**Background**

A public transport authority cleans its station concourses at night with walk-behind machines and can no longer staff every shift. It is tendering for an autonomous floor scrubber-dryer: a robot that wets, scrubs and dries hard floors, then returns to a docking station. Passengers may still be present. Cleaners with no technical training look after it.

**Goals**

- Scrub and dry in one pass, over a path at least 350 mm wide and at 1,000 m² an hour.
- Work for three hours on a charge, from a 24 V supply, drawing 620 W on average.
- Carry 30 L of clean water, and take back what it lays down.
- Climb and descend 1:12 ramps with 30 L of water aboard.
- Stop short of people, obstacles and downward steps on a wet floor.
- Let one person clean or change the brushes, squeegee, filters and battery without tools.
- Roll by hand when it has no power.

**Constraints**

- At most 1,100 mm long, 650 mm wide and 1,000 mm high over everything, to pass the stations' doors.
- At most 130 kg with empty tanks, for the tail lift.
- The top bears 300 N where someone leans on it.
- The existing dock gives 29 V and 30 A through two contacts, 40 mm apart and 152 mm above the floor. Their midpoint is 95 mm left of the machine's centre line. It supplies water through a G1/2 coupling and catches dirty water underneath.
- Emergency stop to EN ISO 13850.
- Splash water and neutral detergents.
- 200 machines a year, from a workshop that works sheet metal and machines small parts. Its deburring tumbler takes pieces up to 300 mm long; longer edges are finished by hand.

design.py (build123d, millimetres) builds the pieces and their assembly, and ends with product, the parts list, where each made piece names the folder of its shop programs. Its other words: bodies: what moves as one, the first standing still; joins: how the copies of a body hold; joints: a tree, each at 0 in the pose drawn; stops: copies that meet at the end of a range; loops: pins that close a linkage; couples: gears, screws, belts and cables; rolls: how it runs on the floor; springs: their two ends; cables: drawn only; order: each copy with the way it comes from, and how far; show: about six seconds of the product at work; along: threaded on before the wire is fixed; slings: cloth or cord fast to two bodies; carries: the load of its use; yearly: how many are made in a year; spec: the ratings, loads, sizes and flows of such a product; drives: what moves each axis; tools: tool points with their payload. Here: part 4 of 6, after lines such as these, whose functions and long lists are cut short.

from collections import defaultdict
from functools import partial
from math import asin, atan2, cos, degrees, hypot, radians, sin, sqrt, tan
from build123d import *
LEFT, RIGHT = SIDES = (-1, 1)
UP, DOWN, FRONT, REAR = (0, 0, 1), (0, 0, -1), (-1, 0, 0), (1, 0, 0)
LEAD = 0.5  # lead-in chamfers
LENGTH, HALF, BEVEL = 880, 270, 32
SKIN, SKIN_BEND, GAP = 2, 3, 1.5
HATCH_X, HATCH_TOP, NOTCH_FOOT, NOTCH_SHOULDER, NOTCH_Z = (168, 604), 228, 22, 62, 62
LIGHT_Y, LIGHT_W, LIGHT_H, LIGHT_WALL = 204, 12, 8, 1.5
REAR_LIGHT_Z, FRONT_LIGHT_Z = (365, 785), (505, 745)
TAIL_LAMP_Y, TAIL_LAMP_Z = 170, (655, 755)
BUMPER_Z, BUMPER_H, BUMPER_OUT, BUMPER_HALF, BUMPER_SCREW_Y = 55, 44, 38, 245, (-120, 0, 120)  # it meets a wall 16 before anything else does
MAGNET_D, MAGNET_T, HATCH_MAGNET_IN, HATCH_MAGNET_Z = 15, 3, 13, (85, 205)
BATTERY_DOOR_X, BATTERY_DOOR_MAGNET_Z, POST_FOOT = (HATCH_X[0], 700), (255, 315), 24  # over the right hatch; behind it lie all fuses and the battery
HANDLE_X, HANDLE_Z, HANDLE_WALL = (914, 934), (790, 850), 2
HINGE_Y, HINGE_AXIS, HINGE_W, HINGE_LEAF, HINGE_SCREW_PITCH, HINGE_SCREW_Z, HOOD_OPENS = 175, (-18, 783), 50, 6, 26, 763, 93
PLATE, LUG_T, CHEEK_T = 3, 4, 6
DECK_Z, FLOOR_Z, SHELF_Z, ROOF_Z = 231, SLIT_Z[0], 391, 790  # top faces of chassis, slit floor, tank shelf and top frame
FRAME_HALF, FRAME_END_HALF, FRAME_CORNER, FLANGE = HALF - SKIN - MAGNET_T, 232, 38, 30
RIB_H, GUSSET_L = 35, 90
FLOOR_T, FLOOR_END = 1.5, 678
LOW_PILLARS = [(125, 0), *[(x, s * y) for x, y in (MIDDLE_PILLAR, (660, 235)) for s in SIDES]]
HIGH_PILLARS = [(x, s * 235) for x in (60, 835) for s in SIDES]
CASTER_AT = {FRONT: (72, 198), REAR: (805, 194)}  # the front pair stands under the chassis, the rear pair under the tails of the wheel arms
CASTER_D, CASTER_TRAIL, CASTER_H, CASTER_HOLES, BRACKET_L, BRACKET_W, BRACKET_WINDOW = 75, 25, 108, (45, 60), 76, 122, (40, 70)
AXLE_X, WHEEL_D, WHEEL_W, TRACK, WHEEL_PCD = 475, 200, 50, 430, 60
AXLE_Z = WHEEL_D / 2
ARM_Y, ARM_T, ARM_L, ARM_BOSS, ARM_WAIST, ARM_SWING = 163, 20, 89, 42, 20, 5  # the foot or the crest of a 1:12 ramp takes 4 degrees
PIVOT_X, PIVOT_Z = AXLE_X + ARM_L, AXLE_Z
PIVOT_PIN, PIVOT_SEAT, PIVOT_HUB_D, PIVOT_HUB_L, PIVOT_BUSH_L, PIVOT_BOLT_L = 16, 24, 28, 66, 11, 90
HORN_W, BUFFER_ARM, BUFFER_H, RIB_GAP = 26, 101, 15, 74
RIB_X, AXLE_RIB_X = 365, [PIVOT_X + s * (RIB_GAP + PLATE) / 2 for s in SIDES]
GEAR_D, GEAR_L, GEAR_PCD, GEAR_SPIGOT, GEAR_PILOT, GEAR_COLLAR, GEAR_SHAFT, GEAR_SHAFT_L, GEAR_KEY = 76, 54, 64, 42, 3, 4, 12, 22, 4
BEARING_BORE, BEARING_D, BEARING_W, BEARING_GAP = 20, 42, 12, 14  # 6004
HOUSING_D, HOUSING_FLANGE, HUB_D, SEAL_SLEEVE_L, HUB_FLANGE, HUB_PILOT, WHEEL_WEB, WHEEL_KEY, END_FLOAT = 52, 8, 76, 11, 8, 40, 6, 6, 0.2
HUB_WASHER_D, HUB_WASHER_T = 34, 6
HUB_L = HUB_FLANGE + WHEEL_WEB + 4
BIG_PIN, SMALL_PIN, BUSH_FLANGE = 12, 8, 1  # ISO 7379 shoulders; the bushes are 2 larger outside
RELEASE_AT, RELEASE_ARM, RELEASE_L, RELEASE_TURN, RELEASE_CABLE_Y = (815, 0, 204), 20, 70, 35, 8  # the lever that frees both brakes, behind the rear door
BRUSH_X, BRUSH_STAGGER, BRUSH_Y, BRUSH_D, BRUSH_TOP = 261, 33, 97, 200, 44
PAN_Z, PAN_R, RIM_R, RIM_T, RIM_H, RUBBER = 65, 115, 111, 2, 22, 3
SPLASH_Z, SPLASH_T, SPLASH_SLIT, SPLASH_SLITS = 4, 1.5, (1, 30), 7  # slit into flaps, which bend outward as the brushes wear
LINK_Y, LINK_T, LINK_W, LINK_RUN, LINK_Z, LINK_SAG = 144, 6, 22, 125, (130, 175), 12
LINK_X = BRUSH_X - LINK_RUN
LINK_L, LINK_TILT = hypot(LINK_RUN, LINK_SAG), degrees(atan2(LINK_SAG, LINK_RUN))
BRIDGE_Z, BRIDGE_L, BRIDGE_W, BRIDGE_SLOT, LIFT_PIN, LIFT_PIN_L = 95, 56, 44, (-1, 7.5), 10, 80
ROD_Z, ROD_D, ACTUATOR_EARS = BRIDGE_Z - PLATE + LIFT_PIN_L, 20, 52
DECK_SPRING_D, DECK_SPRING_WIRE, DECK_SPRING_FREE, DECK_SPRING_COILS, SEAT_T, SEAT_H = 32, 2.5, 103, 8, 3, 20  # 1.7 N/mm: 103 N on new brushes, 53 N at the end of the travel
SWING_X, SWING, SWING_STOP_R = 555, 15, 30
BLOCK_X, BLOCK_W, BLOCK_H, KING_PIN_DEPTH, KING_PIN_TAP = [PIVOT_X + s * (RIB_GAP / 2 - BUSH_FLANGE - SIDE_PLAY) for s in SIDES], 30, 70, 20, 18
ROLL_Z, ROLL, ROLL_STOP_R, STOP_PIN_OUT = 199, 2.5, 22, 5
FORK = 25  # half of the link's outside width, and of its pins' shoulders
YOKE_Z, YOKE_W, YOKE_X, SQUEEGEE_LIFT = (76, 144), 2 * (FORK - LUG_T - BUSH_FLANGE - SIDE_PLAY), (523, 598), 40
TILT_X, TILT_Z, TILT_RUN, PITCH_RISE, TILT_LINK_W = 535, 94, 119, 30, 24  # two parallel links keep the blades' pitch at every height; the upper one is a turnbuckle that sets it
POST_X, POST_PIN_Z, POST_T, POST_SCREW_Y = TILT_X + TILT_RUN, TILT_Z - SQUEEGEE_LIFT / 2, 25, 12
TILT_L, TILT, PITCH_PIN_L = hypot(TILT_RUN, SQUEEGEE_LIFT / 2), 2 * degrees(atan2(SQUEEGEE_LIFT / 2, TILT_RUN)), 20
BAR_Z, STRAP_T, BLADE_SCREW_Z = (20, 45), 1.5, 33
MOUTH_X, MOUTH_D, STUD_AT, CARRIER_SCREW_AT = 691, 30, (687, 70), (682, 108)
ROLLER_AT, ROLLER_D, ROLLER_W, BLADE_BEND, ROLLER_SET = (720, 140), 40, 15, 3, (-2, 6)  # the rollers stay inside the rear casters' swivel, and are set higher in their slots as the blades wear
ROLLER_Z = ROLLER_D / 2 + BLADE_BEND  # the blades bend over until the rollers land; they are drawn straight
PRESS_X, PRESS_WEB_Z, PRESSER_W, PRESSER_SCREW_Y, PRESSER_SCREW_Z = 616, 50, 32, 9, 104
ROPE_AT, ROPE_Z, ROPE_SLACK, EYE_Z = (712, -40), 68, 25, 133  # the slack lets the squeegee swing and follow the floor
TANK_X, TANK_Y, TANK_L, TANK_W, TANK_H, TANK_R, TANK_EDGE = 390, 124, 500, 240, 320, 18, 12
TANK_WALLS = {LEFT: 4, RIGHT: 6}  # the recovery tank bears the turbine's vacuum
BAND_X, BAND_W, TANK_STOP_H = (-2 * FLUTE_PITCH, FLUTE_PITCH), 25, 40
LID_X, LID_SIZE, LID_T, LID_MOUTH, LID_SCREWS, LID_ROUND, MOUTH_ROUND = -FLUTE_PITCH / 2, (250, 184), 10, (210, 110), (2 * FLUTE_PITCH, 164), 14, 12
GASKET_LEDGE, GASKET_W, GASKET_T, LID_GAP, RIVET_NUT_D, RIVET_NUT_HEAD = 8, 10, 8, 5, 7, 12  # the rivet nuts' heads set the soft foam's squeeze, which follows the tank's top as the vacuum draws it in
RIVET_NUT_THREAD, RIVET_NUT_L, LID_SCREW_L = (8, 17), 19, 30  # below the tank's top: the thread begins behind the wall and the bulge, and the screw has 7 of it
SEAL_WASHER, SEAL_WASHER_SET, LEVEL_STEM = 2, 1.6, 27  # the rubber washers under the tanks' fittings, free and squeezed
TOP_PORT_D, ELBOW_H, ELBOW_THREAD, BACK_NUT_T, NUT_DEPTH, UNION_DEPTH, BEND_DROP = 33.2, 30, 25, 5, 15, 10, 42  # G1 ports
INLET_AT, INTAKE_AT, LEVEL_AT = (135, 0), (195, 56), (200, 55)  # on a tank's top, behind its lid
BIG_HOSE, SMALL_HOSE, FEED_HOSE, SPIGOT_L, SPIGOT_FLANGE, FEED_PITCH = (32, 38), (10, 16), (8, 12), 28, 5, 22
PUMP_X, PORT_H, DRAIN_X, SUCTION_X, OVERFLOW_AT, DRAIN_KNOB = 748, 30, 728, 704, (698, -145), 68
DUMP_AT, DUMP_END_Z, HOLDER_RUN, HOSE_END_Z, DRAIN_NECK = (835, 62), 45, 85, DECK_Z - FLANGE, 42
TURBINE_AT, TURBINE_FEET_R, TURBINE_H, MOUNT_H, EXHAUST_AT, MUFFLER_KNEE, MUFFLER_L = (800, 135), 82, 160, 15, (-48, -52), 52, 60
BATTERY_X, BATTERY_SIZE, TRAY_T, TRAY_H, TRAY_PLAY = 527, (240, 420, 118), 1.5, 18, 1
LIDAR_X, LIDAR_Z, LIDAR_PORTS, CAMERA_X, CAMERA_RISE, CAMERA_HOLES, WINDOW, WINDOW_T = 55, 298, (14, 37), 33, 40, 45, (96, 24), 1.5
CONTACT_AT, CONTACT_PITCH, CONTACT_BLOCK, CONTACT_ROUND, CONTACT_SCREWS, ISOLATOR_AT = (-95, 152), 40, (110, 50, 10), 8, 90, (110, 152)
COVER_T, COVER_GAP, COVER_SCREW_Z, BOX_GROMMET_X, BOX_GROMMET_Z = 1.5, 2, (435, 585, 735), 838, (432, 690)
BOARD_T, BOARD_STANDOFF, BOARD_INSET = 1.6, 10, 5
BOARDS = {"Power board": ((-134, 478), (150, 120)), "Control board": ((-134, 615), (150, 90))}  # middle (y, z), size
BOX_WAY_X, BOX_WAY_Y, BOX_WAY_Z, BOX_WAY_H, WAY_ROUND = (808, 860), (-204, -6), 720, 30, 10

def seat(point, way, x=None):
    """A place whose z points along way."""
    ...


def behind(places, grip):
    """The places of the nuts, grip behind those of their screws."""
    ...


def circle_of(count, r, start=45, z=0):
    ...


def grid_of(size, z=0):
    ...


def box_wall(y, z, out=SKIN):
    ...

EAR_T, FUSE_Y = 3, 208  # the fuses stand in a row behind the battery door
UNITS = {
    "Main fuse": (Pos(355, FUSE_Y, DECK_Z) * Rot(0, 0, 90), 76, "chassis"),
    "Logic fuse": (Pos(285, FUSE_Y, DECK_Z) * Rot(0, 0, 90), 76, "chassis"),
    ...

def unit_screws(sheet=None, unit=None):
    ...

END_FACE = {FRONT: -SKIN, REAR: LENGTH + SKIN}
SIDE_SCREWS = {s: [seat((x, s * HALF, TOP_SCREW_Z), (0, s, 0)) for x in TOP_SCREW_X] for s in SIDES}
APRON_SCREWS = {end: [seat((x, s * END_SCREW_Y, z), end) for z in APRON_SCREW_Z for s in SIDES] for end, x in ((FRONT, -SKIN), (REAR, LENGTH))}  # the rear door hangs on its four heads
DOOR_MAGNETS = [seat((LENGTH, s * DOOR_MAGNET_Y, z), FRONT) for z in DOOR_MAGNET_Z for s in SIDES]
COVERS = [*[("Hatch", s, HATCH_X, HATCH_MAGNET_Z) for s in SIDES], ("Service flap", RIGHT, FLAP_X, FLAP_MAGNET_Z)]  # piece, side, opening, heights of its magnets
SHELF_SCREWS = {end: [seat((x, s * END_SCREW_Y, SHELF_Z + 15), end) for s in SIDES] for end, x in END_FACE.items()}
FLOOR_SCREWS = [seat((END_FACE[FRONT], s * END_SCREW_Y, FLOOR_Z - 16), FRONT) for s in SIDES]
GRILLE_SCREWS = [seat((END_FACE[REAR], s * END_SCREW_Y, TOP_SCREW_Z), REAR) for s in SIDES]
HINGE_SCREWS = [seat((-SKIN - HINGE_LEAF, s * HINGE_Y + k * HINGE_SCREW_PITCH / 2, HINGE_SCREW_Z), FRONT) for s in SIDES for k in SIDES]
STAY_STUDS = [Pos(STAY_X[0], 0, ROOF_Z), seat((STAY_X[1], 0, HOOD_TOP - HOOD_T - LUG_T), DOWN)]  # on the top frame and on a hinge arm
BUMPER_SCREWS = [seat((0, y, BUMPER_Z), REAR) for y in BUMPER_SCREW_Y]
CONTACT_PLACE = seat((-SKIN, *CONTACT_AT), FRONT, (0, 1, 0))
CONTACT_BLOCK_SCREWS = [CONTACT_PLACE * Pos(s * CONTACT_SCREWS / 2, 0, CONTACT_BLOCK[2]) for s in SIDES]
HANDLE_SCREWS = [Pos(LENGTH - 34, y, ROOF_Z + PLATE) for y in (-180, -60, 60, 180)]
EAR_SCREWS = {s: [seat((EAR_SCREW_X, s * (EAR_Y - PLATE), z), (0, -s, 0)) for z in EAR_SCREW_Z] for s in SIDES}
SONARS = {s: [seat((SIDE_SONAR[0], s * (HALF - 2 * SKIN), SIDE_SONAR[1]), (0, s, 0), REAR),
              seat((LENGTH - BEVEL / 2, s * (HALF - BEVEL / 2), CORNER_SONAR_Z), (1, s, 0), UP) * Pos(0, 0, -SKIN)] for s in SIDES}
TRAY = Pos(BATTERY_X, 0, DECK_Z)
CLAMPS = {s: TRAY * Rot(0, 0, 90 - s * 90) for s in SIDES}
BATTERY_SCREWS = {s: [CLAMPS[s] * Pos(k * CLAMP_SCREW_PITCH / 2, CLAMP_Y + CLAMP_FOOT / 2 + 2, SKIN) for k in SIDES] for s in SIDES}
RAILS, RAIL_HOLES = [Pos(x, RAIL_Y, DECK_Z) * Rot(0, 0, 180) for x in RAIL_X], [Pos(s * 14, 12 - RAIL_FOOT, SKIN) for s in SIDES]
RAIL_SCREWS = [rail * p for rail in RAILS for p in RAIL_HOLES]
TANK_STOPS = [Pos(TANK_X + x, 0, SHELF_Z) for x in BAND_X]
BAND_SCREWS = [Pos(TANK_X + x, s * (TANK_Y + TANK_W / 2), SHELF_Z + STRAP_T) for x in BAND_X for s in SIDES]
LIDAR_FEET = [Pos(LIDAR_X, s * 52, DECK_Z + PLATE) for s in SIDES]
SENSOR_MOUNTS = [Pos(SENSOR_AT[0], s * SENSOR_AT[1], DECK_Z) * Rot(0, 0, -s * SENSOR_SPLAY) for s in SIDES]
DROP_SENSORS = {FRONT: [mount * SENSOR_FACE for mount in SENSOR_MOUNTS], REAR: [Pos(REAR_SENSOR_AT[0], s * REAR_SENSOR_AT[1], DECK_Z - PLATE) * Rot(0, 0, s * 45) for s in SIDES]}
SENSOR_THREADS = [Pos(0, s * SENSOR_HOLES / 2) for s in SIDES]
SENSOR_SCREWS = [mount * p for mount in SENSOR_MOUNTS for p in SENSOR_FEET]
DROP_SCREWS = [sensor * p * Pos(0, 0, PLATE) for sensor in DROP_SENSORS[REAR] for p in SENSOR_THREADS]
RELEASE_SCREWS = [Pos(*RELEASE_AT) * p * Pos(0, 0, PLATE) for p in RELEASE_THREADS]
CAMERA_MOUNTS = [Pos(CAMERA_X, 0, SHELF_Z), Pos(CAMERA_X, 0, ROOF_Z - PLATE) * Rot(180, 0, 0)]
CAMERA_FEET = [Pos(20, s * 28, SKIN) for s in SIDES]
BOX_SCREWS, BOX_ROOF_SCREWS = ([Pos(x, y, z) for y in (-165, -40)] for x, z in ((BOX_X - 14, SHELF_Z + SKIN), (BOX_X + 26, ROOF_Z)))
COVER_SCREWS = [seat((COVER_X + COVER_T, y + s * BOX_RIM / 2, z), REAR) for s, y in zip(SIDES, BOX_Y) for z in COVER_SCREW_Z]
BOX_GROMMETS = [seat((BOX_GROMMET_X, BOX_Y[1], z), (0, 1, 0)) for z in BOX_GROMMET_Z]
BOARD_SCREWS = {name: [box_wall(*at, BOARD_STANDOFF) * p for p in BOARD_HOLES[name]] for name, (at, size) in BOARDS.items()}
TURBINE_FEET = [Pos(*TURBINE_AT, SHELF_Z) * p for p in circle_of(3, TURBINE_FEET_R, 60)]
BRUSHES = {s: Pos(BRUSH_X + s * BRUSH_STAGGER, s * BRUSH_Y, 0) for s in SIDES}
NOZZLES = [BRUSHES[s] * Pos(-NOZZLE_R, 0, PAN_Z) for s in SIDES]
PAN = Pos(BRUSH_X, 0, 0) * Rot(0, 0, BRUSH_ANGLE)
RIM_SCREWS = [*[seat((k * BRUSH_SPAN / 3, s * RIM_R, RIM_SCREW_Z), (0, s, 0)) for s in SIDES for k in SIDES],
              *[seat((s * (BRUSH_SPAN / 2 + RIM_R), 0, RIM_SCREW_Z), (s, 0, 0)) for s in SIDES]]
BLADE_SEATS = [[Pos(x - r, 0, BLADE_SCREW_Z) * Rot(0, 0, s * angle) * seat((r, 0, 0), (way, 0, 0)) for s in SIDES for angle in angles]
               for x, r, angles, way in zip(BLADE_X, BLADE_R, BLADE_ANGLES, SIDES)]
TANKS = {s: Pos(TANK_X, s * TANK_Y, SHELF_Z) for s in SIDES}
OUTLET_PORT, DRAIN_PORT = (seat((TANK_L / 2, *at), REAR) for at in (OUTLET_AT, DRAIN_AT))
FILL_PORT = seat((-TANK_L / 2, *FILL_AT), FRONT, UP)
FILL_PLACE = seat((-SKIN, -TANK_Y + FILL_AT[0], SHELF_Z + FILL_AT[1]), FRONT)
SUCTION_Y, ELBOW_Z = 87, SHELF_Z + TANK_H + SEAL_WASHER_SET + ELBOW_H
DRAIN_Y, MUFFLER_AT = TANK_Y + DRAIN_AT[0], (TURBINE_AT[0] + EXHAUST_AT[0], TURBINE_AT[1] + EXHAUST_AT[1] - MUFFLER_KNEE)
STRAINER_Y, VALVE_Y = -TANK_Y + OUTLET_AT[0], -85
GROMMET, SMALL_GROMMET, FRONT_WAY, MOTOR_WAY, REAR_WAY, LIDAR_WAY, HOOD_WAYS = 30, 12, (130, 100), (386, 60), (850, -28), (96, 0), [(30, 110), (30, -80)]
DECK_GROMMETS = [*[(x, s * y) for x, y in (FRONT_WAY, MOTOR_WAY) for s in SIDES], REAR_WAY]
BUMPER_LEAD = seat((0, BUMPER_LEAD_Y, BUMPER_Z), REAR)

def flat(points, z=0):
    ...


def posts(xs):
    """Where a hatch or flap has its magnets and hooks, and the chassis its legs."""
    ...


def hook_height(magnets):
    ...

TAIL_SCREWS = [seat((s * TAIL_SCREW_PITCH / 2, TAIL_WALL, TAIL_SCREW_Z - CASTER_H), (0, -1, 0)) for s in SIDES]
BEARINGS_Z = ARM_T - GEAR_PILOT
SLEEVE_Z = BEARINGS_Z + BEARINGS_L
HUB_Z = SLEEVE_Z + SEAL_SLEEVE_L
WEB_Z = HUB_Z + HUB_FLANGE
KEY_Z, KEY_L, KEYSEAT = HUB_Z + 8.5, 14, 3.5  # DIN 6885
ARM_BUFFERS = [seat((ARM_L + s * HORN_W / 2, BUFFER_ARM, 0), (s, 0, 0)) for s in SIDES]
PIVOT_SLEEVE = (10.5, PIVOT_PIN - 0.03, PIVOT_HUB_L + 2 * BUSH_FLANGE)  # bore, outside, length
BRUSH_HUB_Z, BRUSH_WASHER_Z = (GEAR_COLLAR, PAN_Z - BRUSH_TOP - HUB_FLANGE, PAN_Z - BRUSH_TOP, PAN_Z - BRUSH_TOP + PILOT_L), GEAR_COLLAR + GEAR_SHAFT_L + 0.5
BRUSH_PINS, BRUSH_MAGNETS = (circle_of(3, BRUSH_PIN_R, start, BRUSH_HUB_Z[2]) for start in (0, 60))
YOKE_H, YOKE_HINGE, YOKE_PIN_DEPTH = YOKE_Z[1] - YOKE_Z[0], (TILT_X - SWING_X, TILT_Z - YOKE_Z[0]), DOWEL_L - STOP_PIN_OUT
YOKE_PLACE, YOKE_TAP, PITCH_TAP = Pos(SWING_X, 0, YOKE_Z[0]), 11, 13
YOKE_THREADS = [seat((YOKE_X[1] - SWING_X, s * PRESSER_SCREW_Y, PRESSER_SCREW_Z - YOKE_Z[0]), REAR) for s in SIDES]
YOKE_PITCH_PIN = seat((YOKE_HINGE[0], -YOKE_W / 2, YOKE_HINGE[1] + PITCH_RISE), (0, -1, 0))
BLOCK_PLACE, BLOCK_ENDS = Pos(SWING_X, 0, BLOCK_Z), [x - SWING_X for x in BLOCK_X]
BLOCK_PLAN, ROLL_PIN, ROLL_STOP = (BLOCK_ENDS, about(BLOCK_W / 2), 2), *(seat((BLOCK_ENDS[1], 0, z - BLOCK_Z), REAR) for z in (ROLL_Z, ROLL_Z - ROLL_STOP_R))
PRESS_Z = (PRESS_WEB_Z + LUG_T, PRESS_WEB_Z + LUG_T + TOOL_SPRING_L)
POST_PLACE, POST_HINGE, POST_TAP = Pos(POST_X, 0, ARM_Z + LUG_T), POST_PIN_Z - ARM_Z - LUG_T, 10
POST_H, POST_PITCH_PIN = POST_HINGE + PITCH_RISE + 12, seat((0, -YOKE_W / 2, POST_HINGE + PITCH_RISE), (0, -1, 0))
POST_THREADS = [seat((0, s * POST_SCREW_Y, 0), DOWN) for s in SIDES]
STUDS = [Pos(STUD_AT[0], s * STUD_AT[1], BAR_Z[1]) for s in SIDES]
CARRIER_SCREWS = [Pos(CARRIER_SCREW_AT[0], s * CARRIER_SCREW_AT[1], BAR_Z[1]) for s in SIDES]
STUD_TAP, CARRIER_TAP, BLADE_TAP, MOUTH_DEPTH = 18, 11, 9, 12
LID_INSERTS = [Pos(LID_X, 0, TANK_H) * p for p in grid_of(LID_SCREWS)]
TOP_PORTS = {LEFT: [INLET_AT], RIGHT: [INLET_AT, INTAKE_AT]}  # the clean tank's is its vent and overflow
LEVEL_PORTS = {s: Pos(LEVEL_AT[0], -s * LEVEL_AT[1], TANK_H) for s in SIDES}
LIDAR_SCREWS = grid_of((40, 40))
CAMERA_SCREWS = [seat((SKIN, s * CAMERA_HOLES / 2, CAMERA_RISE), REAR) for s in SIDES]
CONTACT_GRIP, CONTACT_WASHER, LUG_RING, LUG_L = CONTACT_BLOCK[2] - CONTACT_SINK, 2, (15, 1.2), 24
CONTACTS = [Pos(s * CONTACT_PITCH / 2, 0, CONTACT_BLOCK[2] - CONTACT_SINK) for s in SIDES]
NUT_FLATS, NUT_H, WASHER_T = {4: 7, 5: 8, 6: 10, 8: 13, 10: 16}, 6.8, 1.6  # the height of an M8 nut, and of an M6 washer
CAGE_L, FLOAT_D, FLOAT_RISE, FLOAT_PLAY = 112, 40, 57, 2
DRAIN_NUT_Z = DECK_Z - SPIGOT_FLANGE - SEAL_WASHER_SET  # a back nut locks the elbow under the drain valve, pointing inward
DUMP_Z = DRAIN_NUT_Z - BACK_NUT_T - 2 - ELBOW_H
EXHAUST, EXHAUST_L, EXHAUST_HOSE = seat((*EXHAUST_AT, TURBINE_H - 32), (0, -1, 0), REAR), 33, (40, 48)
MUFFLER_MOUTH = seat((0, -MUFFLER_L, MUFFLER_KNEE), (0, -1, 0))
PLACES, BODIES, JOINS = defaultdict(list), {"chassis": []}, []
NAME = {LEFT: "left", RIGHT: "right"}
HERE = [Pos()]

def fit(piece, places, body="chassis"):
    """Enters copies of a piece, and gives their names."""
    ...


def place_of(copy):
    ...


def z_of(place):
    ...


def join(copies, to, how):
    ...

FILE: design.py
def first(copies):
    return [{"put": copies}]


def put(copies, way, travel=100):
    return [{"put": copies, "from": list(way), "travel": travel}]


def inserted(copies, travel=40, way=1):
    """Each copy comes in along its own z; those that come the same way share a step."""
    ways = defaultdict(list)
    for copy in copies:
        ways[z_of(place_of(copy))].append(copy)
    return [step for z, some in ways.items() for step in put(some, [way * v for v in z], travel)]


def group(name, steps, way, travel):
    return [{"group": name, "steps": steps}, *put(["@" + name], way, travel)]


def screws(piece, places, body="chassis"):
    return inserted(fit(piece, places, body), int(piece.rpartition("x")[2]) + 20)


def clinched(m, places, grip, sheet, body="chassis"):
    return inserted(join(fit(f"Clinch nut M{m}", behind(places, grip), body), sheet, "press"), 8)


def bushed(piece, places, holder, body):
    return inserted(join(fit(piece, places, body), holder, "press"), 20)


def studded(place, t, sheet, body="chassis"):
    """A stud pressed in from behind, until its head is flush."""
    return inserted(join(fit("Clinch stud", [place * Pos(0, 0, -t)], body), sheet, "press"), 20, -1)


def unit(name):
    return put(fit(name, [UNITS[name][0]]), z_of(UNITS[name][0]), 60) + screws("Button screw M4x10", unit_screws(unit=name))


def clips(name, ends=(0, -1), body="chassis"):
    size, points = HOSES[name][:2]
    piece = {BIG_HOSE: "Big hose clip", SMALL_HOSE: "Small hose clip", FEED_HOSE: "Feed hose clip"}[size]
    places = [seat(points[k], Vector(points[3 * k + 1]) - Vector(points[k])) * Pos(0, 0, 9) for k in ends]
    return [{"put": join(fit(piece, places, body), [name + "-1"], "clamp"), "along": name + "-1"}]


def hose(name, clipped, pushed=(), body="chassis"):
    """A hose with a clip on its first fitting, and on its last unless it is only pushed home there."""
    copy = join(join(fit(name, HERE, body), clipped, "clamp"), pushed, "press")
    return [{"put": copy, "in_place": "threaded"}, *clips(name, (0, -1)[:len(clipped)], body)]


def grommets(places, sheet, piece="Grommet"):
    return inserted(join(fit(piece, places), sheet, "snap"), 20)


def edging(piece, place, sheet):
    """Laid round the opening from the roll."""
    return [{"put": join(fit(piece, [place]), sheet, "glue"), "in_place": "wound"}]


def across(x, y, z):
    """The place of a plate that stands along the robot: its x runs rearward, its y upward."""
    return seat((x, y, z), (0, -1, 0), REAR)


PIVOT_Y = (ARM_Y + ARM_T / 2 - PIVOT_HUB_L - BUSH_FLANGE, ARM_Y + ARM_T / 2 + BUSH_FLANGE)  # the lugs' faces
FRONT_CASTERS = {f"{NAME[s]} caster": ("chassis", Pos(CASTER_AT[FRONT][0], s * CASTER_AT[FRONT][1], CASTER_H)) for s in SIDES}  # the body that carries it, and its place
CASTERS = {**FRONT_CASTERS, **{f"{NAME[s]} rear caster": (f"{NAME[s]} arm", Pos(CASTER_AT[REAR][0], s * CASTER_AT[REAR][1], CASTER_H)) for s in SIDES}}


def chassis_stage():
    under = DECK_Z - PLATE
    chassis = fit("Chassis", HERE)
    steps = first(chassis)
    steps += clinched(4, APRON_SCREWS[FRONT], 2 * SKIN + PLATE, chassis) + clinched(4, unit_screws("chassis") + LIDAR_FEET, EAR_T + PLATE, chassis)
    steps += clinched(5, BATTERY_SCREWS[LEFT] + BATTERY_SCREWS[RIGHT], SKIN + PLATE, chassis) + clinched(4, APRON_SCREWS[REAR] + RAIL_SCREWS + SENSOR_SCREWS, SKIN + PLATE, chassis)
    for piece, places in (("Rib", [seat((RIB_X, 0, under), REAR, (0, 1, 0))]),
                          ("Axle rib", [seat((x, 0, under), REAR, (0, 1, 0)) for x in AXLE_RIB_X]),
                          ("Arm lug", [across(PIVOT_X, s * (y + k * LUG_T / 2), PIVOT_Z) for s in SIDES for y, k in zip(PIVOT_Y, SIDES)]),
                          ("Link lug", [across(LINK_X, s * (LINK_Y - CHEEK_T / 2), LINK_Z[0]) for s in SIDES]),
                          ("Gusset", [across(SKIN + PLATE, 0, under)])):
        steps += put(join(fit(piece, places), chassis, "weld"), DOWN, 200)  # MAG fillets, in a jig
    join([f"Arm lug-{n}" for n in (1, 2, 3, 4)], ["Axle rib-1", "Axle rib-2"], "weld")
    steps += put(join(fit("Door post", [Pos(x, FRAME_HALF) for x in posts(BATTERY_DOOR_X)]), chassis, "weld"), UP)
    for name, (body, place) in FRONT_CASTERS.items():
        bracket = join(fit("Caster bracket", [place]), chassis, "weld")
        steps += group(name + " bracket", first(bracket) + clinched(6, caster_bolts(place), 2 * PLATE, bracket), DOWN, 200)
    steps += grommets(flat(DECK_GROMMETS, DECK_Z), chassis) + grommets([BUMPER_LEAD * Pos(0, 0, SKIN + PLATE)], chassis, "Apron grommet")
    steps += put(fit("Low pillar", flat(LOW_PILLARS, DECK_Z)), UP)
    return steps + screws("Button screw M8x20", behind(flat(LOW_PILLARS, DECK_Z), PLATE))


def caster_bolts(plate):
    return behind([plate * p for p in grid_of(CASTER_HOLES)], PLATE)


def caster_stage(name, turn=0):
    body, place = CASTERS[name]
    plate = place * Rot(0, 0, turn)
    parts = fit("Caster plate", [plate], body) + fit("Caster fork", [place], name) + fit("Caster wheel", [place * across(CASTER_TRAIL, 0, CASTER_D / 2 - CASTER_H)], name + " wheel")
    return put(parts, DOWN) + screws("Hex bolt M6x12", caster_bolts(plate), body)


DUMP_ELBOW = Pos(DRAIN_X, DRAIN_Y, DUMP_Z + ELBOW_H) * Rot(0, 0, degrees(atan2(DUMP_AT[1] - DRAIN_Y, DUMP_AT[0] - DRAIN_X))) * Rot(180, 0, 0)


def drain_stage():
    """The elbow is screwed in before the right wheel arm is in its way."""
    nut = seat((DRAIN_X, DRAIN_Y, DRAIN_NUT_Z), DOWN)
    bench = first(fit("Elbow", [DUMP_ELBOW])) + put(fit("Elbow nut", [nut]), UP, 40) + put(fit("Elbow washer", [nut * Pos(0, 0, -SEAL_WASHER)]), UP, 40)
    return unit("Drain valve") + group("drain elbow", bench, DOWN, 60)


def axle(s):
    return seat((AXLE_X, s * (ARM_Y - ARM_T / 2), AXLE_Z), (0, s, 0), (-s, 0, 0))

def drive_stage(s):
    side = NAME[s]
    arm, wheel, rotor, out, inward = f"{side} arm", f"{side} wheel", f"{side} rotor", (0, s, 0), (0, -s, 0)
    at, plate = axle(s), across(AXLE_X, s * ARM_Y, AXLE_Z)
    rocker = fit("Wheel arm", [plate], arm)
    pivot = seat((PIVOT_X, s * (ARM_Y + ARM_T / 2), PIVOT_Z), inward)
    hub = join(fit("Pivot hub", [pivot], arm), rocker, "press")
    bench = first(rocker) + put(hub, inward, 40) + bushed("Bush 16", [pivot * Rot(180, 0, 0), pivot * Pos(0, 0, PIVOT_HUB_L)], hub, arm)
    bench += inserted(fit("Pivot sleeve", [pivot * Pos(0, 0, -BUSH_FLANGE)]), 80)
    bench += inserted(fit("Buffer", [plate * p for p in ARM_BUFFERS], arm))
    caster = CASTERS[f"{side} rear caster"][1]
    foot = caster * Rot(0, 0, 90 - s * 90)
    bracket = fit("Tail bracket", [foot], arm)
    parts = first(bracket) + clinched(6, caster_bolts(caster * Rot(0, 0, 90)), PLATE + LUG_T, bracket, arm) + caster_stage(f"{side} rear caster", 90)
    bench += group(f"{side} rear caster", parts, DOWN, 60) + screws("Button screw M8x20", [foot * p for p in TAIL_SCREWS], arm)

    housing, shaft = fit("Bearing housing", [at], arm), fit("Wheel shaft", [at], wheel)
    cartridge = first(housing) + put(join(fit("Shaft seal", [at * Pos(0, 0, SLEEVE_Z + 2)], arm), housing, "press"), out, 20)
    for z in (SLEEVE_Z - BEARING_W, BEARINGS_Z):
        place = [at * Pos(0, 0, z)]
        cartridge += put(join(fit("Bearing outer ring", place, arm), housing, "press") + join(fit("Bearing inner ring", place, wheel), shaft, "press"), inward, 60)
        if z > BEARINGS_Z:
            between = [at * Pos(0, 0, BEARINGS_Z + BEARING_W)]
            cartridge += put(fit("Outer spacer", between, arm), inward, 50) + put(fit("Inner spacer", between, wheel), inward, 50)
    cartridge += put(shaft, inward) + put(join(fit("Seal sleeve", [at * Pos(0, 0, SLEEVE_Z)], wheel), shaft, "press"), out, 40)
    bench += group(f"{side} bearing cartridge", cartridge, out, 60) + put(fit("Outer spacer", [at * Pos(0, 0, GEAR_PILOT)], arm), inward, 40)
    gearmotor = [copy for piece, body in (("Drive gearbox", arm), ("Drive motor", arm), ("Drive brake", arm), ("Drive encoder", arm), ("Drive rotor", rotor), ("Drive output", wheel),
                                         ("Brake lever", f"{side} brake lever")) for copy in fit(piece, [at], body)]
    bench += put(gearmotor, inward, 60) + screws("Cap screw M6x40", [at * p for p in circle_of(4, GEAR_PCD / 2, z=ARM_T + HOUSING_FLANGE)], arm)
    bench += inserted(fit("Wheel key", [at * seat((BEARING_BORE / 2 - KEYSEAT, 0, KEY_Z), REAR, UP)], wheel), 20)
    bench += put(fit("Wheel hub", [at], wheel), out, 40) + put(fit("Hub washer", [at * Pos(0, 0, HUB_Z + HUB_L)], wheel), out, 20)
    bench += screws("Cap screw M8x25", [at * Pos(0, 0, HUB_Z + HUB_L + HUB_WASHER_T)], wheel)

    steps = group(f"{side} drive", bench, DOWN, 200)
    bolt = [seat((PIVOT_X, s * (PIVOT_Y[1] + LUG_T), PIVOT_Z), out)]
    steps += screws(f"Hex bolt M10x{PIVOT_BOLT_L}", bolt) + inserted(fit("Lock nut M10", behind(bolt, PIVOT_SLEEVE[2] + 2 * LUG_T)), 20)
    middle = [at * Pos(0, 0, TRACK / 2 - ARM_Y + ARM_T / 2)]
    steps += put(fit("Wheel rim", middle, wheel) + fit("Tyre", middle, wheel), out, 120)
    return steps + screws("Hex bolt M6x12", [at * p for p in circle_of(4, WHEEL_PCD / 2, z=WEB_Z + WHEEL_WEB)], wheel)


LINKS = {f"{NAME[s]} {level} link": (s, z) for s in SIDES for level, z in zip(("lower", "upper"), LINK_Z)}


def brush_axis(s):
    return BRUSHES[s] * Pos(0, 0, PAN_Z) * Rot(180, 0, 0)


def deck_stage():
    deck_pan = fit("Deck pan", HERE, "deck")
    bench = first(deck_pan) + put(join(fit("Deck rim", [PAN], "deck"), deck_pan, "weld"), DOWN)  # TIG
    for piece, places in (("Nozzle", NOZZLES), ("Deck bridge", [Pos(BRUSH_X, 0, PAN_Z)]), ("Deck cheek", [across(BRUSH_X, s * (LINK_Y - CHEEK_T / 2), LINK_Z[0] - LINK_SAG) for s in SIDES])):
        bench += put(join(fit(piece, places, "deck"), deck_pan, "weld"), UP)
    bench += put(fit("Splash skirt", [PAN], "deck"), DOWN) + put(fit("Skirt strap", [PAN], "deck"), DOWN)
    bench += screws("Button screw M4x12", [PAN * p * Pos(0, 0, SPLASH_T + STRAP_T) for p in RIM_SCREWS], "deck") + inserted(fit("Lock nut M4", behind([PAN * p for p in RIM_SCREWS], RIM_T + 0.04), "deck"), 12)
    for s in SIDES:
        at, brush = brush_axis(s), f"{NAME[s]} brush"
        bench += put(fit("Brush gearbox", [at], "deck") + fit("Brush motor", [at], "deck") + fit("Brush rotor", [at], brush + " rotor") + fit("Brush output", [at], brush), UP)
        bench += screws("Button screw M6x16", [at * p for p in circle_of(4, GEAR_PCD / 2, z=PLATE)], "deck")
        hub = fit("Brush hub", [at], brush)
        parts = first(hub) + inserted(join(fit("Dowel", [at * p * Pos(0, 0, -HUB_FLANGE) for p in BRUSH_PINS], brush), hub, "press"), 20)
        parts += inserted(join(fit("Magnet", [at * p * Pos(0, 0, -MAGNET_T) for p in BRUSH_MAGNETS], brush), hub, "glue"), 20)
        bench += group(brush + " hub", parts, DOWN, 60) + put(fit("Wide washer M5", [at * Pos(0, 0, BRUSH_WASHER_Z)], brush), DOWN, 20)
        bench += screws("Cap screw M5x16", [at * Pos(0, 0, BRUSH_WASHER_Z + 1.2)], brush)
    steps = group("brush deck", bench, DOWN, 250)
    for name, (s, z) in LINKS.items():
        y = s * (LINK_Y + BUSH_FLANGE + LINK_T / 2)
        place = across(LINK_X, y, z) * Rot(0, 0, -LINK_TILT)
        link = fit("Deck link", [place], name)
        parts = first(link) + bushed("Bush 8", [place * seat((x, 0, k * LINK_T / 2), (0, 0, k)) for x in (0, LINK_L) for k in SIDES], link, name)
        head = y + s * (LINK_T / 2 + BUSH_FLANGE)
        steps += [{"group": name, "steps": parts}, {"put": ["@" + name], "path": [[0, s * 80, 0], [0, 0, -200]]}]
        steps += screws("Shoulder screw 8x8", [seat((LINK_X, head, z), (0, s, 0))]) + screws("Shoulder screw 8x8", [seat((BRUSH_X, head, z - LINK_SAG), (0, s, 0))], "deck")
    for piece, place, body in (("Spring seat", Pos(BRUSH_X, 0, BRIDGE_Z), "spring seat"), ("Deck spring", Pos(BRUSH_X, 0, BRIDGE_Z + SEAT_T), "deck rod"),
                               ("Spring seat", seat((BRUSH_X, 0, ROD_Z), DOWN), "deck rod")):
        steps += put(fit(piece, [place], body), UP, 200)
    return steps + actuator("Deck actuator", "Deck rod", "deck rod", ROD_Z) + screws(f"Shoulder screw {LIFT_PIN}x{LIFT_PIN_L}", [seat((BRUSH_X, 0, BRIDGE_Z - PLATE), DOWN)], "deck rod")


def actuator(name, rod_name, body, z):
    place = UNITS[name][0]
    return put(fit(name, [place]) + fit(rod_name, [place * Pos(0, 0, z - DECK_Z)], body), UP) + screws("Button screw M4x10", unit_screws(unit=name))


def brush_stage():
    steps = []
    for k, s in enumerate(SIDES):
        disc, plate = (fit(piece, [BRUSHES[s]], f"{NAME[s]} brush") for piece in ("Brush", "Catch plate"))
        steps += put(disc + join(plate, [f"Magnet-{3 * k + n}" for n in (1, 2, 3)], "magnet"), DOWN)
    return steps


def spring_guide(place, grip, body):
    """The head of the screw centres the spring."""
    return screws("Cap screw M10x20", [place], body) + inserted(fit("Lock nut M10", behind([place], grip), body), 20)


def link_pin(x, z):
    """Through both sides of the squeegee's link."""
    head = [seat((x, -FORK, z), (0, -1, 0))]
    return screws("Shoulder screw 12x50", head, "squeegee link") + inserted(fit("Lock nut M10", behind(head, 2 * FORK), "squeegee link"), 20)


def side_faces(x, z):
    return [seat((x, s * YOKE_W / 2, z), (0, s, 0)) for s in SIDES]


PITCH_Y = -(YOKE_W + PITCH_PIN_L) / 2


def squeegee_mount_stage():
    rocker = fit("Swing block", [BLOCK_PLACE], "swing block")
    bench = first(rocker) + bushed("Bush 12", [seat((x, 0, ROLL_Z), (k, 0, 0)) for x, k in zip(BLOCK_X, SIDES)], rocker, "swing block")
    bench += inserted(join(fit("Dowel", [BLOCK_PLACE * ROLL_STOP * Pos(0, 0, -YOKE_PIN_DEPTH)], "swing block"), rocker, "press"), 20)
    roll = [seat((AXLE_RIB_X[1] + PLATE / 2, 0, ROLL_Z), REAR)]
    steps = group("swing block", bench, DOWN, 100) + screws("Shoulder screw 12x80", roll)
    steps += [{"put": fit("Lock nut M10", behind(roll, RIB_GAP + 2 * PLATE)), "path": [[-18, 0, 0], [0, 0, -43], [22, 0, 0], [0, 0, -200]]}]

    yoke = fit("Squeegee yoke", [YOKE_PLACE], "yoke")
    faces = [seat((SWING_X, 0, z), (0, 0, k)) for z, k in zip(YOKE_Z, SIDES)] + side_faces(TILT_X, TILT_Z)
    bench = first(yoke) + bushed("Bush 12", faces, yoke, "yoke")
    bench += inserted(join(fit("Dowel", [Pos(SWING_X + SWING_STOP_R, 0, YOKE_Z[1] - YOKE_PIN_DEPTH)], "yoke"), yoke, "press"), 20)
    bench += put(fit("Presser", HERE, "yoke"), REAR, 30) + screws("Button screw M5x12", [YOKE_PLACE * p * Pos(0, 0, PLATE) for p in YOKE_THREADS], "yoke")
    bench += spring_guide(seat((PRESS_X, 0, PRESS_Z[1]), DOWN), PLATE, "yoke") + put(fit("Tool spring", [Pos(PRESS_X, 0, PRESS_Z[0])], "yoke"), DOWN, 30)
    link = first(fit("Squeegee link", HERE, "squeegee link")) + spring_guide(Pos(PRESS_X, 0, PRESS_Z[0]), LUG_T, "squeegee link")
    bench += group("squeegee link", link, DOWN, 100) + link_pin(TILT_X, TILT_Z)
    post = fit("Squeegee post", [POST_PLACE], "squeegee")
    arm = first(post) + bushed("Bush 12", side_faces(POST_X, POST_PIN_Z), post, "squeegee") + put(fit("Squeegee arm", HERE, "squeegee"), DOWN)
    arm += screws("Button screw M5x12", [POST_PLACE * p * Pos(0, 0, LUG_T) for p in POST_THREADS], "squeegee")
    bench += group("squeegee arm", arm, REAR, 60) + link_pin(POST_X, POST_PIN_Z)
    bench += put(fit("Pitch link", [across(TILT_X, PITCH_Y, TILT_Z + PITCH_RISE) * Rot(0, 0, -TILT / 2)], "pitch link"), (0, -1, 0), 30)
    for pin, body in ((YOKE_PLACE * YOKE_PITCH_PIN, "yoke"), (POST_PLACE * POST_PITCH_PIN, "squeegee")):
        bench += screws("Shoulder screw 8x20", [pin * Pos(0, 0, PITCH_PIN_L)], body)
    steps += group("squeegee mount", bench, DOWN, 150) + screws("Shoulder screw 12x90", [seat((SWING_X, 0, YOKE_Z[0] - BUSH_FLANGE), DOWN)], "swing block")
    steps += actuator("Squeegee actuator", "Squeegee rod", "squeegee rod", EYE_Z)
    return steps + inserted(fit("Eye bolt", [seat((*ROPE_AT, EYE_Z), DOWN, REAR)], "squeegee rod"), 25)


SQUEEGEE_WAY = [[44, 0, 0], [0, 2 * HALF, 0]]  # back out of the arm's slots, then out through the service flap


def squeegee_stage():
    """It goes in as the user puts it back: into the standing robot, and without tools."""
    bar = fit("Squeegee bar", HERE, "squeegee")
    bench = first(bar)
    for k, (end, way) in enumerate((("Front", FRONT), ("Rear", REAR))):
        bench += put(fit(f"{end} blade", HERE, "squeegee"), way, 40) + put(fit(f"{end} strap", HERE, "squeegee"), way, 40)
        # The front strap is hollow, so that the flat heads bear on their edges
        bench += screws("Thumb screw M4x12", [p * Pos(0, 0, RUBBER + STRAP_T + (0.04, 0)[k]) for p in BLADE_SEATS[k]], "squeegee")
    bench += put(fit("Roller carrier", HERE, "squeegee"), UP) + screws("Button screw M5x12", [p * Pos(0, 0, PLATE) for p in CARRIER_SCREWS], "squeegee")
    bench += put(join(fit("Squeegee spout", [Pos(MOUTH_X, 0, BAR_Z[1])], "squeegee"), bar, "press"), UP)
    bench += screws("Stud M8x45", [p * Pos(0, 0, 45 - STUD_TAP + 2) for p in STUDS], "squeegee")
    for s in SIDES:
        tab = seat((ROLLER_AT[0], s * ROLLER_AT[1], ROLLER_Z), (0, s, 0))
        shoulder = tab * Pos(0, 0, WASHER_T)
        bench += inserted(fit("Washer M6", [tab], "squeegee")) + inserted(fit("Roller", [shoulder * Pos(0, 0, 0.5)], f"{NAME[s]} roller"))
        bench += screws("Shoulder screw 8x16", [shoulder * Pos(0, 0, ROLLER_W + 1)], "squeegee") + inserted(fit("Flange nut M6", behind([tab], PLATE), "squeegee"), 20)
    steps = [{"group": "squeegee", "steps": bench}, {"put": ["@squeegee"], "path": SQUEEGEE_WAY}]
    for s, stud in zip(SIDES, STUDS):  # through the rear door
        steps += [{"put": fit("Hand nut", [stud * Pos(0, 0, PLATE + LUG_T)], "squeegee"), "path": [[0, 0, 45], [0, s * 45, 0], [300, 0, 0]]}]
    return steps + hose("Suction hose", ["Elbow-3"], ["Squeegee spout-1"])


def lower_bay_stage():
    steps = [step for name in ("Main fuse", "Logic fuse", "Charge fuse", "Fuse block", "Contactor", "Drive controller", "Return bar") for step in unit(name)]
    steps += put(fit("Cable rail", RAILS), UP) + screws("Button screw M4x8", RAIL_SCREWS)
    pump_y = UNITS["Pump"][0].position.Y
    ports = [seat((PUMP_X, pump_y + s * 31, DECK_Z + PORT_H), (0, s, 0), UP) for s in SIDES]
    bench = first(fit("Pump", [UNITS["Pump"][0]])) + inserted(fit("Strainer", ports[:1]) + fit("Water valve", ports[1:]))
    steps += group("pump", bench, UP, 100) + screws("Button screw M4x10", unit_screws(unit="Pump"))
    for n, name in enumerate(("Left feed hose", "Right feed hose"), 1):
        steps += hose(name, [f"Nozzle-{n}"], ["Water valve-1"], "deck")
    holder = join(fit("Hose holder", [DUMP_ELBOW * seat((HOLDER_RUN, 0, ELBOW_H), REAR, DOWN)]), ["Chassis-1"], "glue")
    steps += put(holder, DOWN, 15) + hose("Dump hose", ["Elbow-1"])
    for s, mount, sensor in zip(SIDES, SENSOR_MOUNTS, DROP_SENSORS[FRONT]):
        bench = first(fit("Sensor bracket", [mount])) + inserted(fit("Drop sensor", [sensor]), 30, -1) + screws("Button screw M4x10", [sensor * p * Pos(0, 0, SKIN) for p in SENSOR_THREADS])
        steps += group(f"{NAME[s]} drop sensor", bench, UP, 60)
    steps += screws("Button screw M4x8", SENSOR_SCREWS) + put(fit("Drop sensor", DROP_SENSORS[REAR]), DOWN) + screws("Button screw M4x10", DROP_SCREWS)
    lever = fit("Release base", [Pos(*RELEASE_AT)]) + fit("Release lever", [Pos(*RELEASE_AT)], "release lever")
    steps += [{"put": lever, "path": [[0, 0, -6], [-100, 0, 0], [0, 0, -200]]}] + screws("Button screw M4x10", RELEASE_SCREWS)
    top = Pos(LIDAR_X, 0, LIDAR_Z)
    bench = first(fit("Lidar bracket", [Pos(LIDAR_X, 0, DECK_Z)])) + put(fit("Lidar", [top]), UP) + screws("Button screw M4x10", behind([top * p for p in LIDAR_SCREWS], PLATE))
    steps += group("lidar", bench, UP, 100) + screws("Button screw M4x10", LIDAR_FEET) + put(join(fit("Battery tray", [TRAY]), ["Chassis-1"], "glue"), UP)
    return steps + put(fit("Battery clamp", [CLAMPS[LEFT]]), UP) + screws("Button screw M5x10", BATTERY_SCREWS[LEFT])


def battery_stage():
    """It goes in as it is changed: through the door of the finished body, and without tools."""
    steps = put(fit("Battery", [TRAY * Pos(0, 0, TRAY_T)]), (0, 1, 0), 2 * HALF) + put(fit("Battery clamp", [CLAMPS[RIGHT]]), (0, 1, 0))
    return steps + screws("Thumb screw M5x10", BATTERY_SCREWS[RIGHT])


def camera(mount):
    bench = first(fit("Camera bracket", [mount])) + put(fit("Camera", [mount * seat((0, 0, CAMERA_RISE), FRONT, (0, 1, 0))]), FRONT)
    bench += screws("Cap screw M3x6", [mount * p for p in CAMERA_SCREWS])
    return group(f"camera {len(PLACES['Camera'])}", bench, z_of(mount), 80) + screws("Button screw M4x8", [mount * p for p in CAMERA_FEET])


def frame_stage():
    floor = fit("Slit floor", HERE)
    bench = first(floor) + clinched(4, FLOOR_SCREWS, 2 * SKIN + FLOOR_T, floor) + grommets(flat([LIDAR_WAY], FLOOR_Z), floor, "Floor grommet")
    steps = group("slit floor", bench, UP, 100) + put(fit("Slit spacer", flat(LOW_PILLARS, FLOOR_Z)), UP)
    shelf = fit("Tank shelf", HERE)
    bench = first(shelf) + clinched(4, SHELF_SCREWS[FRONT] + SHELF_SCREWS[REAR], 2 * SKIN + PLATE, shelf) + clinched(4, unit_screws("shelf"), EAR_T + PLATE, shelf)
    bench += clinched(4, BOX_SCREWS + [CAMERA_MOUNTS[0] * p for p in CAMERA_FEET], SKIN + PLATE, shelf) + clinched(5, BAND_SCREWS, STRAP_T + PLATE, shelf) + clinched(5, TURBINE_FEET + TANK_STOPS, PLATE, shelf)
    bench += put(fit("Tank stop", TANK_STOPS), UP) + screws("Cap screw M5x45", [p * Pos(0, 0, TANK_STOP_H) for p in TANK_STOPS]) + edging("Shelf edging", Pos(0, 0, SHELF_Z - PLATE), shelf)
    bench += grommets(flat([LIDAR_WAY], SHELF_Z), shelf) + put(fit("High pillar", flat(HIGH_PILLARS, SHELF_Z)), UP) + screws("Button screw M8x20", behind(flat(HIGH_PILLARS, SHELF_Z), PLATE))
    return steps + group("shelf", bench, UP, 100) + screws("Button screw M8x50", flat(LOW_PILLARS, SHELF_Z))


def upper_bay_stage():
    box = fit("Electronics box", HERE)
    bench = first(box) + clinched(4, BOX_ROOF_SCREWS, PLATE + SKIN, box) + clinched(4, unit_screws("box"), EAR_T + SKIN, box) + edging("Box edging", box_wall(0, BOX_WAY_Z, 0), box)
    bench += clinched(4, COVER_SCREWS, COVER_T + COVER_GAP + SKIN, box) + grommets(BOX_GROMMETS, box, "Box grommet")
    for name, (at, size) in BOARDS.items():
        bench += inserted(join(fit("Standoff", [p * Pos(0, 0, -BOARD_T - BOARD_STANDOFF) for p in BOARD_SCREWS[name]]), box, "press"), 20, -1)
        bench += inserted(fit(name, [box_wall(*at, BOARD_STANDOFF)]), 100) + screws("Cap screw M3x6", BOARD_SCREWS[name])
    steps = group("electronics", bench + unit("Converter") + unit("Safety relay"), UP, 420) + screws("Button screw M4x10", BOX_SCREWS)
    steps += unit("Computer") + camera(CAMERA_MOUNTS[0]) + inserted(fit("Rubber mount", TURBINE_FEET))
    place = Pos(*TURBINE_AT, SHELF_Z + MOUNT_H)
    turbine = fit("Turbine", [place])
    muffler = join(fit("Muffler", [place * EXHAUST]), turbine, "press")
    clip = join(fit("Muffler clip", [place * EXHAUST * Pos(0, 0, EXHAUST_L - 8) * Rot(0, 0, 90)]), muffler, "clamp")
    bench = first(turbine) + group("muffler", first(muffler) + inserted(clip, 20, -1), z_of(EXHAUST), 40)
    return steps + group("turbine", bench, UP, 400) + screws("Button screw M5x10", [p * Pos(0, 0, MOUNT_H + PLATE) for p in TURBINE_FEET]) + hose("Exhaust hose", muffler)


def elbow(s, at, toward):
    """On a tank's top, with its tail toward a point of the plan."""
    x, y = TANK_X + at[0], s * TANK_Y + at[1]
    return Pos(x, y, ELBOW_Z - ELBOW_H) * Rot(0, 0, degrees(atan2(toward[1] - y, toward[0] - x)))


def ceiling(s, at):
    return TANKS[s] * Pos(*at, TANK_H - TANK_WALLS[s])


ELBOWS = {LEFT: [elbow(LEFT, INLET_AT, OVERFLOW_AT)], RIGHT: [elbow(RIGHT, INLET_AT, (SUCTION_X, SUCTION_Y)), elbow(RIGHT, INTAKE_AT, TURBINE_AT)]}
FLOAT_CAGE = ceiling(RIGHT, INTAKE_AT) * Pos(0, 0, -BACK_NUT_T)
FLOAT_AT = FLOAT_CAGE * Pos(0, 0, 3 + FLOAT_D / 2 - CAGE_L)
FLOAT_VALVE = TANKS[LEFT] * FILL_PORT * Pos(0, 0, -TANK_WALLS[LEFT] - SEAL_WASHER_SET)
LEVEL_SENSORS = {s: TANKS[s] * LEVEL_PORTS[s] * Pos(0, 0, -TANK_WALLS[s] - SEAL_WASHER_SET) for s in SIDES}


def on_tail(place, start=SPIGOT_FLANGE):
    """Where a hose ends on a fitting."""
    return tuple((place * Pos(0, 0, start + 2)).position)

def hose_runs():
    outlet, drain, fill = on_tail(TANKS[LEFT] * OUTLET_PORT), on_tail(TANKS[RIGHT] * DRAIN_PORT), on_tail(FLOAT_VALVE, 14)
    overflow, suction, air, dump = (on_tail(p * seat((0, 0, ELBOW_H), REAR), 22) for p in [*ELBOWS[LEFT], *ELBOWS[RIGHT], DUMP_ELBOW])
    exhaust = on_tail(Pos(*TURBINE_AT, SHELF_Z + MOUNT_H) * EXHAUST * MUFFLER_MOUTH, 0)
    feeds = [(PUMP_X + s * FEED_PITCH / 2, VALVE_Y) for s in SIDES]
    left, right = (on_tail(p) for p in NOZZLES)
    high, low = (DECK_Z - PLATE - RIB_H - LEAD - k * FEED_HOSE[1] for k in (0.5, 1.5))  # one under the other, close under the ribs
    return {"Left feed hose": (FEED_HOSE, [(*feeds[0], DECK_Z), (*feeds[0], high), (340, VALVE_Y, high), (290, -45, high), (left[0], -45, high), (*left[:2], 150), left][::-1], 24),
            "Right feed hose": (FEED_HOSE, [(*feeds[1], DECK_Z), (*feeds[1], low), (350, VALVE_Y, low), (350, 38, low), (right[0], 38, low), (*right[:2], 150), right][::-1], 24),
            "Water hose": (SMALL_HOSE, [outlet, (PUMP_X, *outlet[1:]), (PUMP_X, outlet[1], DECK_Z + PORT_H + 30)]),
            "Drain hose": (BIG_HOSE, [drain, (DRAIN_X, *drain[1:]), (DRAIN_X, drain[1], DECK_Z + 57)]),
            "Dump hose": (BIG_HOSE, [dump, (*DUMP_AT, DUMP_Z), (*DUMP_AT, DUMP_END_Z)]),  # it drains into the dock, or is unclipped and drawn out to a gully or a bucket
            "Overflow hose": (BIG_HOSE, [overflow, (*OVERFLOW_AT, ELBOW_Z), (*OVERFLOW_AT, HOSE_END_Z)]),
            "Exhaust hose": (BIG_HOSE, [exhaust, (*MUFFLER_AT, HOSE_END_Z)]),
            "Air hose": (BIG_HOSE, [air, (*TURBINE_AT, ELBOW_Z), (*TURBINE_AT, SHELF_Z + MOUNT_H + TURBINE_H + 2)]),
            "Suction hose": (BIG_HOSE, [suction, (SUCTION_X, SUCTION_Y, ELBOW_Z), (SUCTION_X, SUCTION_Y, 190), (MOUTH_X, 0, 110), (MOUTH_X, 0, BAR_Z[1] + SPIGOT_FLANGE + 4)]),
            "Fill hose": (SMALL_HOSE, [fill, on_tail(FILL_PLACE * Rot(180, 0, 0), 12)])}


HOSES = hose_runs()


def from_inside(copies, first_move):
    """Through a tank's mouth, across under its top, and into place."""
    place = place_of(copies[0]).position + first_move
    middle = (TANK_X + LID_X - place.X, (TANK_Y if place.Y > 0 else -TANK_Y) - place.Y, 0)
    return [{"put": copies, "path": [list(first_move), list(middle), [0, 0, TANK_H + 20]]}]


def tank_stage():
    steps = []
    for s, kind in ((LEFT, "Clean"), (RIGHT, "Recovery")):
        body, sensor = fit(f"{kind} tank", [TANKS[s]]), LEVEL_SENSORS[s]
        bench = first(body) + inserted(join(fit("Closed insert", [TANKS[s] * p for p in LID_INSERTS]), body, "crimp"), 20)
        bench += from_inside(fit("Sensor washer", [sensor * Pos(0, 0, SEAL_WASHER_SET - SEAL_WASHER)]), (0, 0, -10)) + from_inside(fit("Level sensor", [sensor]), (0, 0, -LEVEL_STEM))
        bench += inserted(fit("Lock nut M10", [TANKS[s] * LEVEL_PORTS[s]]), 30)
        bench += put(fit("Elbow washer", [TANKS[s] * p for p in flat(TOP_PORTS[s], TANK_H)]), UP, 20) + put(fit("Elbow", ELBOWS[s]), UP, 40)
        for at in TOP_PORTS[s]:  # each elbow is aimed at its hose, and then its own back nut squeezes the washer
            bench += from_inside(fit("Elbow nut", [ceiling(s, at) * Rot(180, 0, 0)]), (0, 0, -ELBOW_THREAD))
        if s == LEFT:
            bench += inserted(join(fit("Small spigot", [TANKS[s] * OUTLET_PORT]), body, "weld"))  # spin-welded
            bench += from_inside(fit("Valve washer", [FLOAT_VALVE * Pos(0, 0, SEAL_WASHER_SET - SEAL_WASHER)]), (10, 0, 0)) + from_inside(fit("Float valve", [FLOAT_VALVE]), (50, 0, 0))
            bench += inserted(fit("Coupling nut", [TANKS[s] * FILL_PORT]), 60)
        else:
            bench += from_inside(fit("Float cage", [FLOAT_CAGE]) + fit("Float", [FLOAT_AT], "float"), (0, 0, -ELBOW_THREAD))
            bench += from_inside(fit("Inlet bend", [ceiling(s, INLET_AT)]) + fit("Union nut", [ceiling(s, INLET_AT)]), (0, 0, -ELBOW_THREAD))
        steps += group(f"{kind.lower()} tank", bench, UP, 420)
    steps += put(fit("Tank band", TANK_STOPS), UP, 420) + screws("Button screw M5x12", BAND_SCREWS)
    steps += hose("Water hose", ["Small spigot-1", "Strainer-1"]) + hose("Drain hose", ["Recovery tank-1", "Drain valve-1"])
    steps += hose("Overflow hose", ["Elbow-2"]) + hose("Air hose", ["Elbow-4", "Turbine-1"])
    return steps + put(join(fit("Fill hose", HERE), ["Float valve-1", "Fill coupling-1"], "clamp"), FRONT, 160)


def lid_stage():
    steps = put(join(fit("Strainer basket", [TANKS[RIGHT] * Pos(LID_X, 0, TANK_H)]), ["Recovery tank-1"], "rests"), UP, 200)
    for s, kind in ((LEFT, "Clean"), (RIGHT, "Recovery")):
        place = TANKS[s] * Pos(LID_X, 0, TANK_H + LID_GAP)
        steps += put(fit("Lid gasket", [place * Pos(0, 0, -LID_GAP)]), UP, 150) + put(fit(f"{kind} lid", [place]), UP, 150) + screws(f"Thumb screw M5x{LID_SCREW_L}", [place * p for p in grid_of(LID_SCREWS, LID_T)])
    return steps


def roof_stage():
    roof = fit("Top frame", HERE)
    bench = first(roof) + clinched(4, SIDE_SCREWS[LEFT] + SIDE_SCREWS[RIGHT] + [CAMERA_MOUNTS[1] * p for p in CAMERA_FEET], SKIN + PLATE, roof) + clinched(4, GRILLE_SCREWS, 2 * SKIN + PLATE, roof)
    bench += clinched(5, HINGE_SCREWS, HINGE_LEAF + 2 * SKIN + PLATE, roof) + clinched(6, HANDLE_SCREWS, 2 * PLATE, roof) + camera(CAMERA_MOUNTS[1])
    bench += grommets(flat(HOOD_WAYS, ROOF_Z), roof) + [step for s in SIDES for step in studded(Pos(0, s * HINGE_Y) * STAY_STUDS[0], PLATE, roof)]
    steps = group("top frame", bench, UP, 100) + screws("Button screw M8x20", flat(HIGH_PILLARS, ROOF_Z)) + screws("Button screw M4x10", BOX_ROOF_SCREWS)
    cover = fit("Box cover", HERE)
    bench = first(cover) + put(join(fit("Box gasket", HERE), cover, "glue"), FRONT)
    steps += [{"group": "box cover", "steps": bench}, {"put": ["@box cover"], "path": [[3, 0, 0], [0, -320, 0]]}] + screws("Button screw M4x10", COVER_SCREWS)
    bracket = fit("Handle bracket", HERE)
    bench = first(bracket) + put(join(fit("Handle", [Pos(sum(HANDLE_X) / 2, 0, sum(HANDLE_Z) / 2)]), bracket, "weld"), REAR)
    return steps + group("handle", bench, UP, 100) + screws("Button screw M6x12", HANDLE_SCREWS)


def lights(piece, tape, end, zs, panel):
    places = [seat((END_FACE[end], s * LIGHT_Y, sum(zs) / 2), end, UP) for s in SIDES]
    return put(join(fit(tape, places), panel, "glue"), end) + put(join(fit(piece, places), panel, "glue"), end)


def skin_stage():
    steps = []
    for s in SIDES:
        out, side = (0, s, 0), NAME[s].capitalize()
        panel, upper, strip = fit(f"{side} panel", HERE), fit(f"{side} upper panel", HERE), fit("Seam strip", [across(0, s * (HALF - 1.5 * SKIN), 0)])
        bench = first(panel) + put(join(strip, panel, "glue"), (0, -s, 0)) + put(join(upper, strip, "glue"), out, 150)
        bench += inserted(join(fit("Sonar", SONARS[s][:1]), strip, "glue") + join(fit("Sonar", SONARS[s][1:]), panel, "glue"), 20, -1)
        steps += group(f"{NAME[s]} side", bench, out, 150) + screws("Button screw M4x8", SIDE_SCREWS[s])
    panel = fit("Right front panel", HERE)
    magnet = join(fit("Magnet", [seat((HATCH_X[0] - HATCH_MAGNET_IN, HALF - SKIN, DECK_Z - FLANGE / 2 - PLATE), (0, -1, 0))]), ["Chassis-1"], "magnet")  # steadies its rear edge
    steps += group("right front side", first(panel) + inserted(join(magnet, panel, "glue")), (0, 1, 0), 150) + screws("Black cap screw M4x8", APRON_SCREWS[REAR])
    grille = fit("Grille", HERE)
    bench = first(grille) + lights("Rear light", "Rear LED tape", REAR, REAR_LIGHT_Z, grille)
    bench += put(join(fit("Tail lamp", [seat((END_FACE[REAR], s * TAIL_LAMP_Y, sum(TAIL_LAMP_Z) / 2), REAR, UP) for s in SIDES]), grille, "glue"), REAR)
    steps += [{"group": "grille", "steps": bench}, {"put": ["@grille"], "path": [[15, 0, 0], [0, 0, -20], [100, 0, 0]]}] + screws("Black screw M4x10", SHELF_SCREWS[REAR] + GRILLE_SCREWS)

    panel = fit("Front panel", HERE)
    bench = first(panel) + clinched(4, CONTACT_BLOCK_SCREWS, CONTACT_BLOCK[2] + SKIN, panel)
    bench += put(fit("Bumper", [Pos(END_FACE[FRONT], 0, BUMPER_Z)]), FRONT) + screws("Button screw M4x10", BUMPER_SCREWS)
    stems = [CONTACT_PLACE * p for p in CONTACTS]
    bench += put(fit("Contact block", [CONTACT_PLACE]), FRONT) + screws("Cap screw M4x16", CONTACT_BLOCK_SCREWS)
    bench += put(fit("Charging contact", stems), FRONT)
    depth = CONTACT_GRIP
    for piece, t in (("Wide washer M8", CONTACT_WASHER), ("Brass nut M8", NUT_H), ("Ring lug", LUG_RING[1]), ("Spring washer M8", CONTACT_WASHER), ("Brass nut M8", NUT_H)):
        bench += inserted(fit(piece, [seat((p * Pos(0, 0, -depth)).position, REAR, UP) for p in stems]), 30)
        depth += t
    knob = [seat((END_FACE[FRONT], *ISOLATOR_AT), FRONT)]
    bench += inserted(fit("Isolator knob", knob)) + inserted(fit("Isolator", behind(knob, SKIN)))
    steps += group("front panel", bench, FRONT, 100) + screws("Black screw M4x10", APRON_SCREWS[FRONT] + FLOOR_SCREWS)
    panel = fit("Front upper panel", HERE)
    windows = [seat((0, 0, (mount * Pos(0, 0, CAMERA_RISE)).position.Z), REAR, (0, 1, 0)) for mount in CAMERA_MOUNTS]
    bench = first(panel) + lights("Front light", "Front LED tape", FRONT, FRONT_LIGHT_Z, panel) + inserted(join(fit("Camera window", windows), panel, "glue"))
    bench += inserted(fit("Fill coupling", [FILL_PLACE]), 60) + inserted(fit("Coupling nut", behind([FILL_PLACE], SKIN)), 60)
    steps += group("front upper panel", bench, FRONT, 100) + screws("Black screw M4x10", SHELF_SCREWS[FRONT]) + clips("Fill hose")

    for s in SIDES:
        corner = fit(f"{NAME[s].capitalize()} corner", HERE)
        bench = first(corner) + inserted(join(fit("Insert", [p * Pos(0, 0, -PLATE) for p in EAR_SCREWS[s]]), corner, "press"), 20)  # melted in
        steps += group(f"{NAME[s]} corner", bench, (0, s, 0), 100) + screws("Button screw M5x10", EAR_SCREWS[s])
    return steps


def cover_stage():
    """The hatches, the service flap, the battery door and the rear door: all that comes off by hand."""
    steps = []
    for piece, s, xs, heights in [*COVERS, ("Battery door", RIGHT, BATTERY_DOOR_X, BATTERY_DOOR_MAGNET_Z)]:
        cover = fit(piece, [across(0, s * (HALF - SKIN / 2), 0)])
        magnets, hooks = (fit(name, [seat((x, s * (HALF - SKIN), z), (0, -s, 0), (s, 0, 0)) for x in posts(xs) for z in zs]) for name, zs in (("Magnet", heights), ("Hatch hook", [hook_height(heights)])))
        for k, magnet in enumerate(magnets):
            join([magnet], [f"Door post-{k // 2 + 1}" if piece == "Battery door" else "Chassis-1"], "magnet")
        steps += group(f"{NAME[s]} {piece.lower()}", first(cover) + inserted(join(magnets + hooks, cover, "glue")), (0, s, 0), 60)
    door = fit("Rear panel", HERE)
    magnets = join(fit("Door magnet", DOOR_MAGNETS), ["Chassis-1"], "magnet")
    return steps + group("rear door", first(door) + inserted(join(magnets, door, "glue")), REAR, 100)
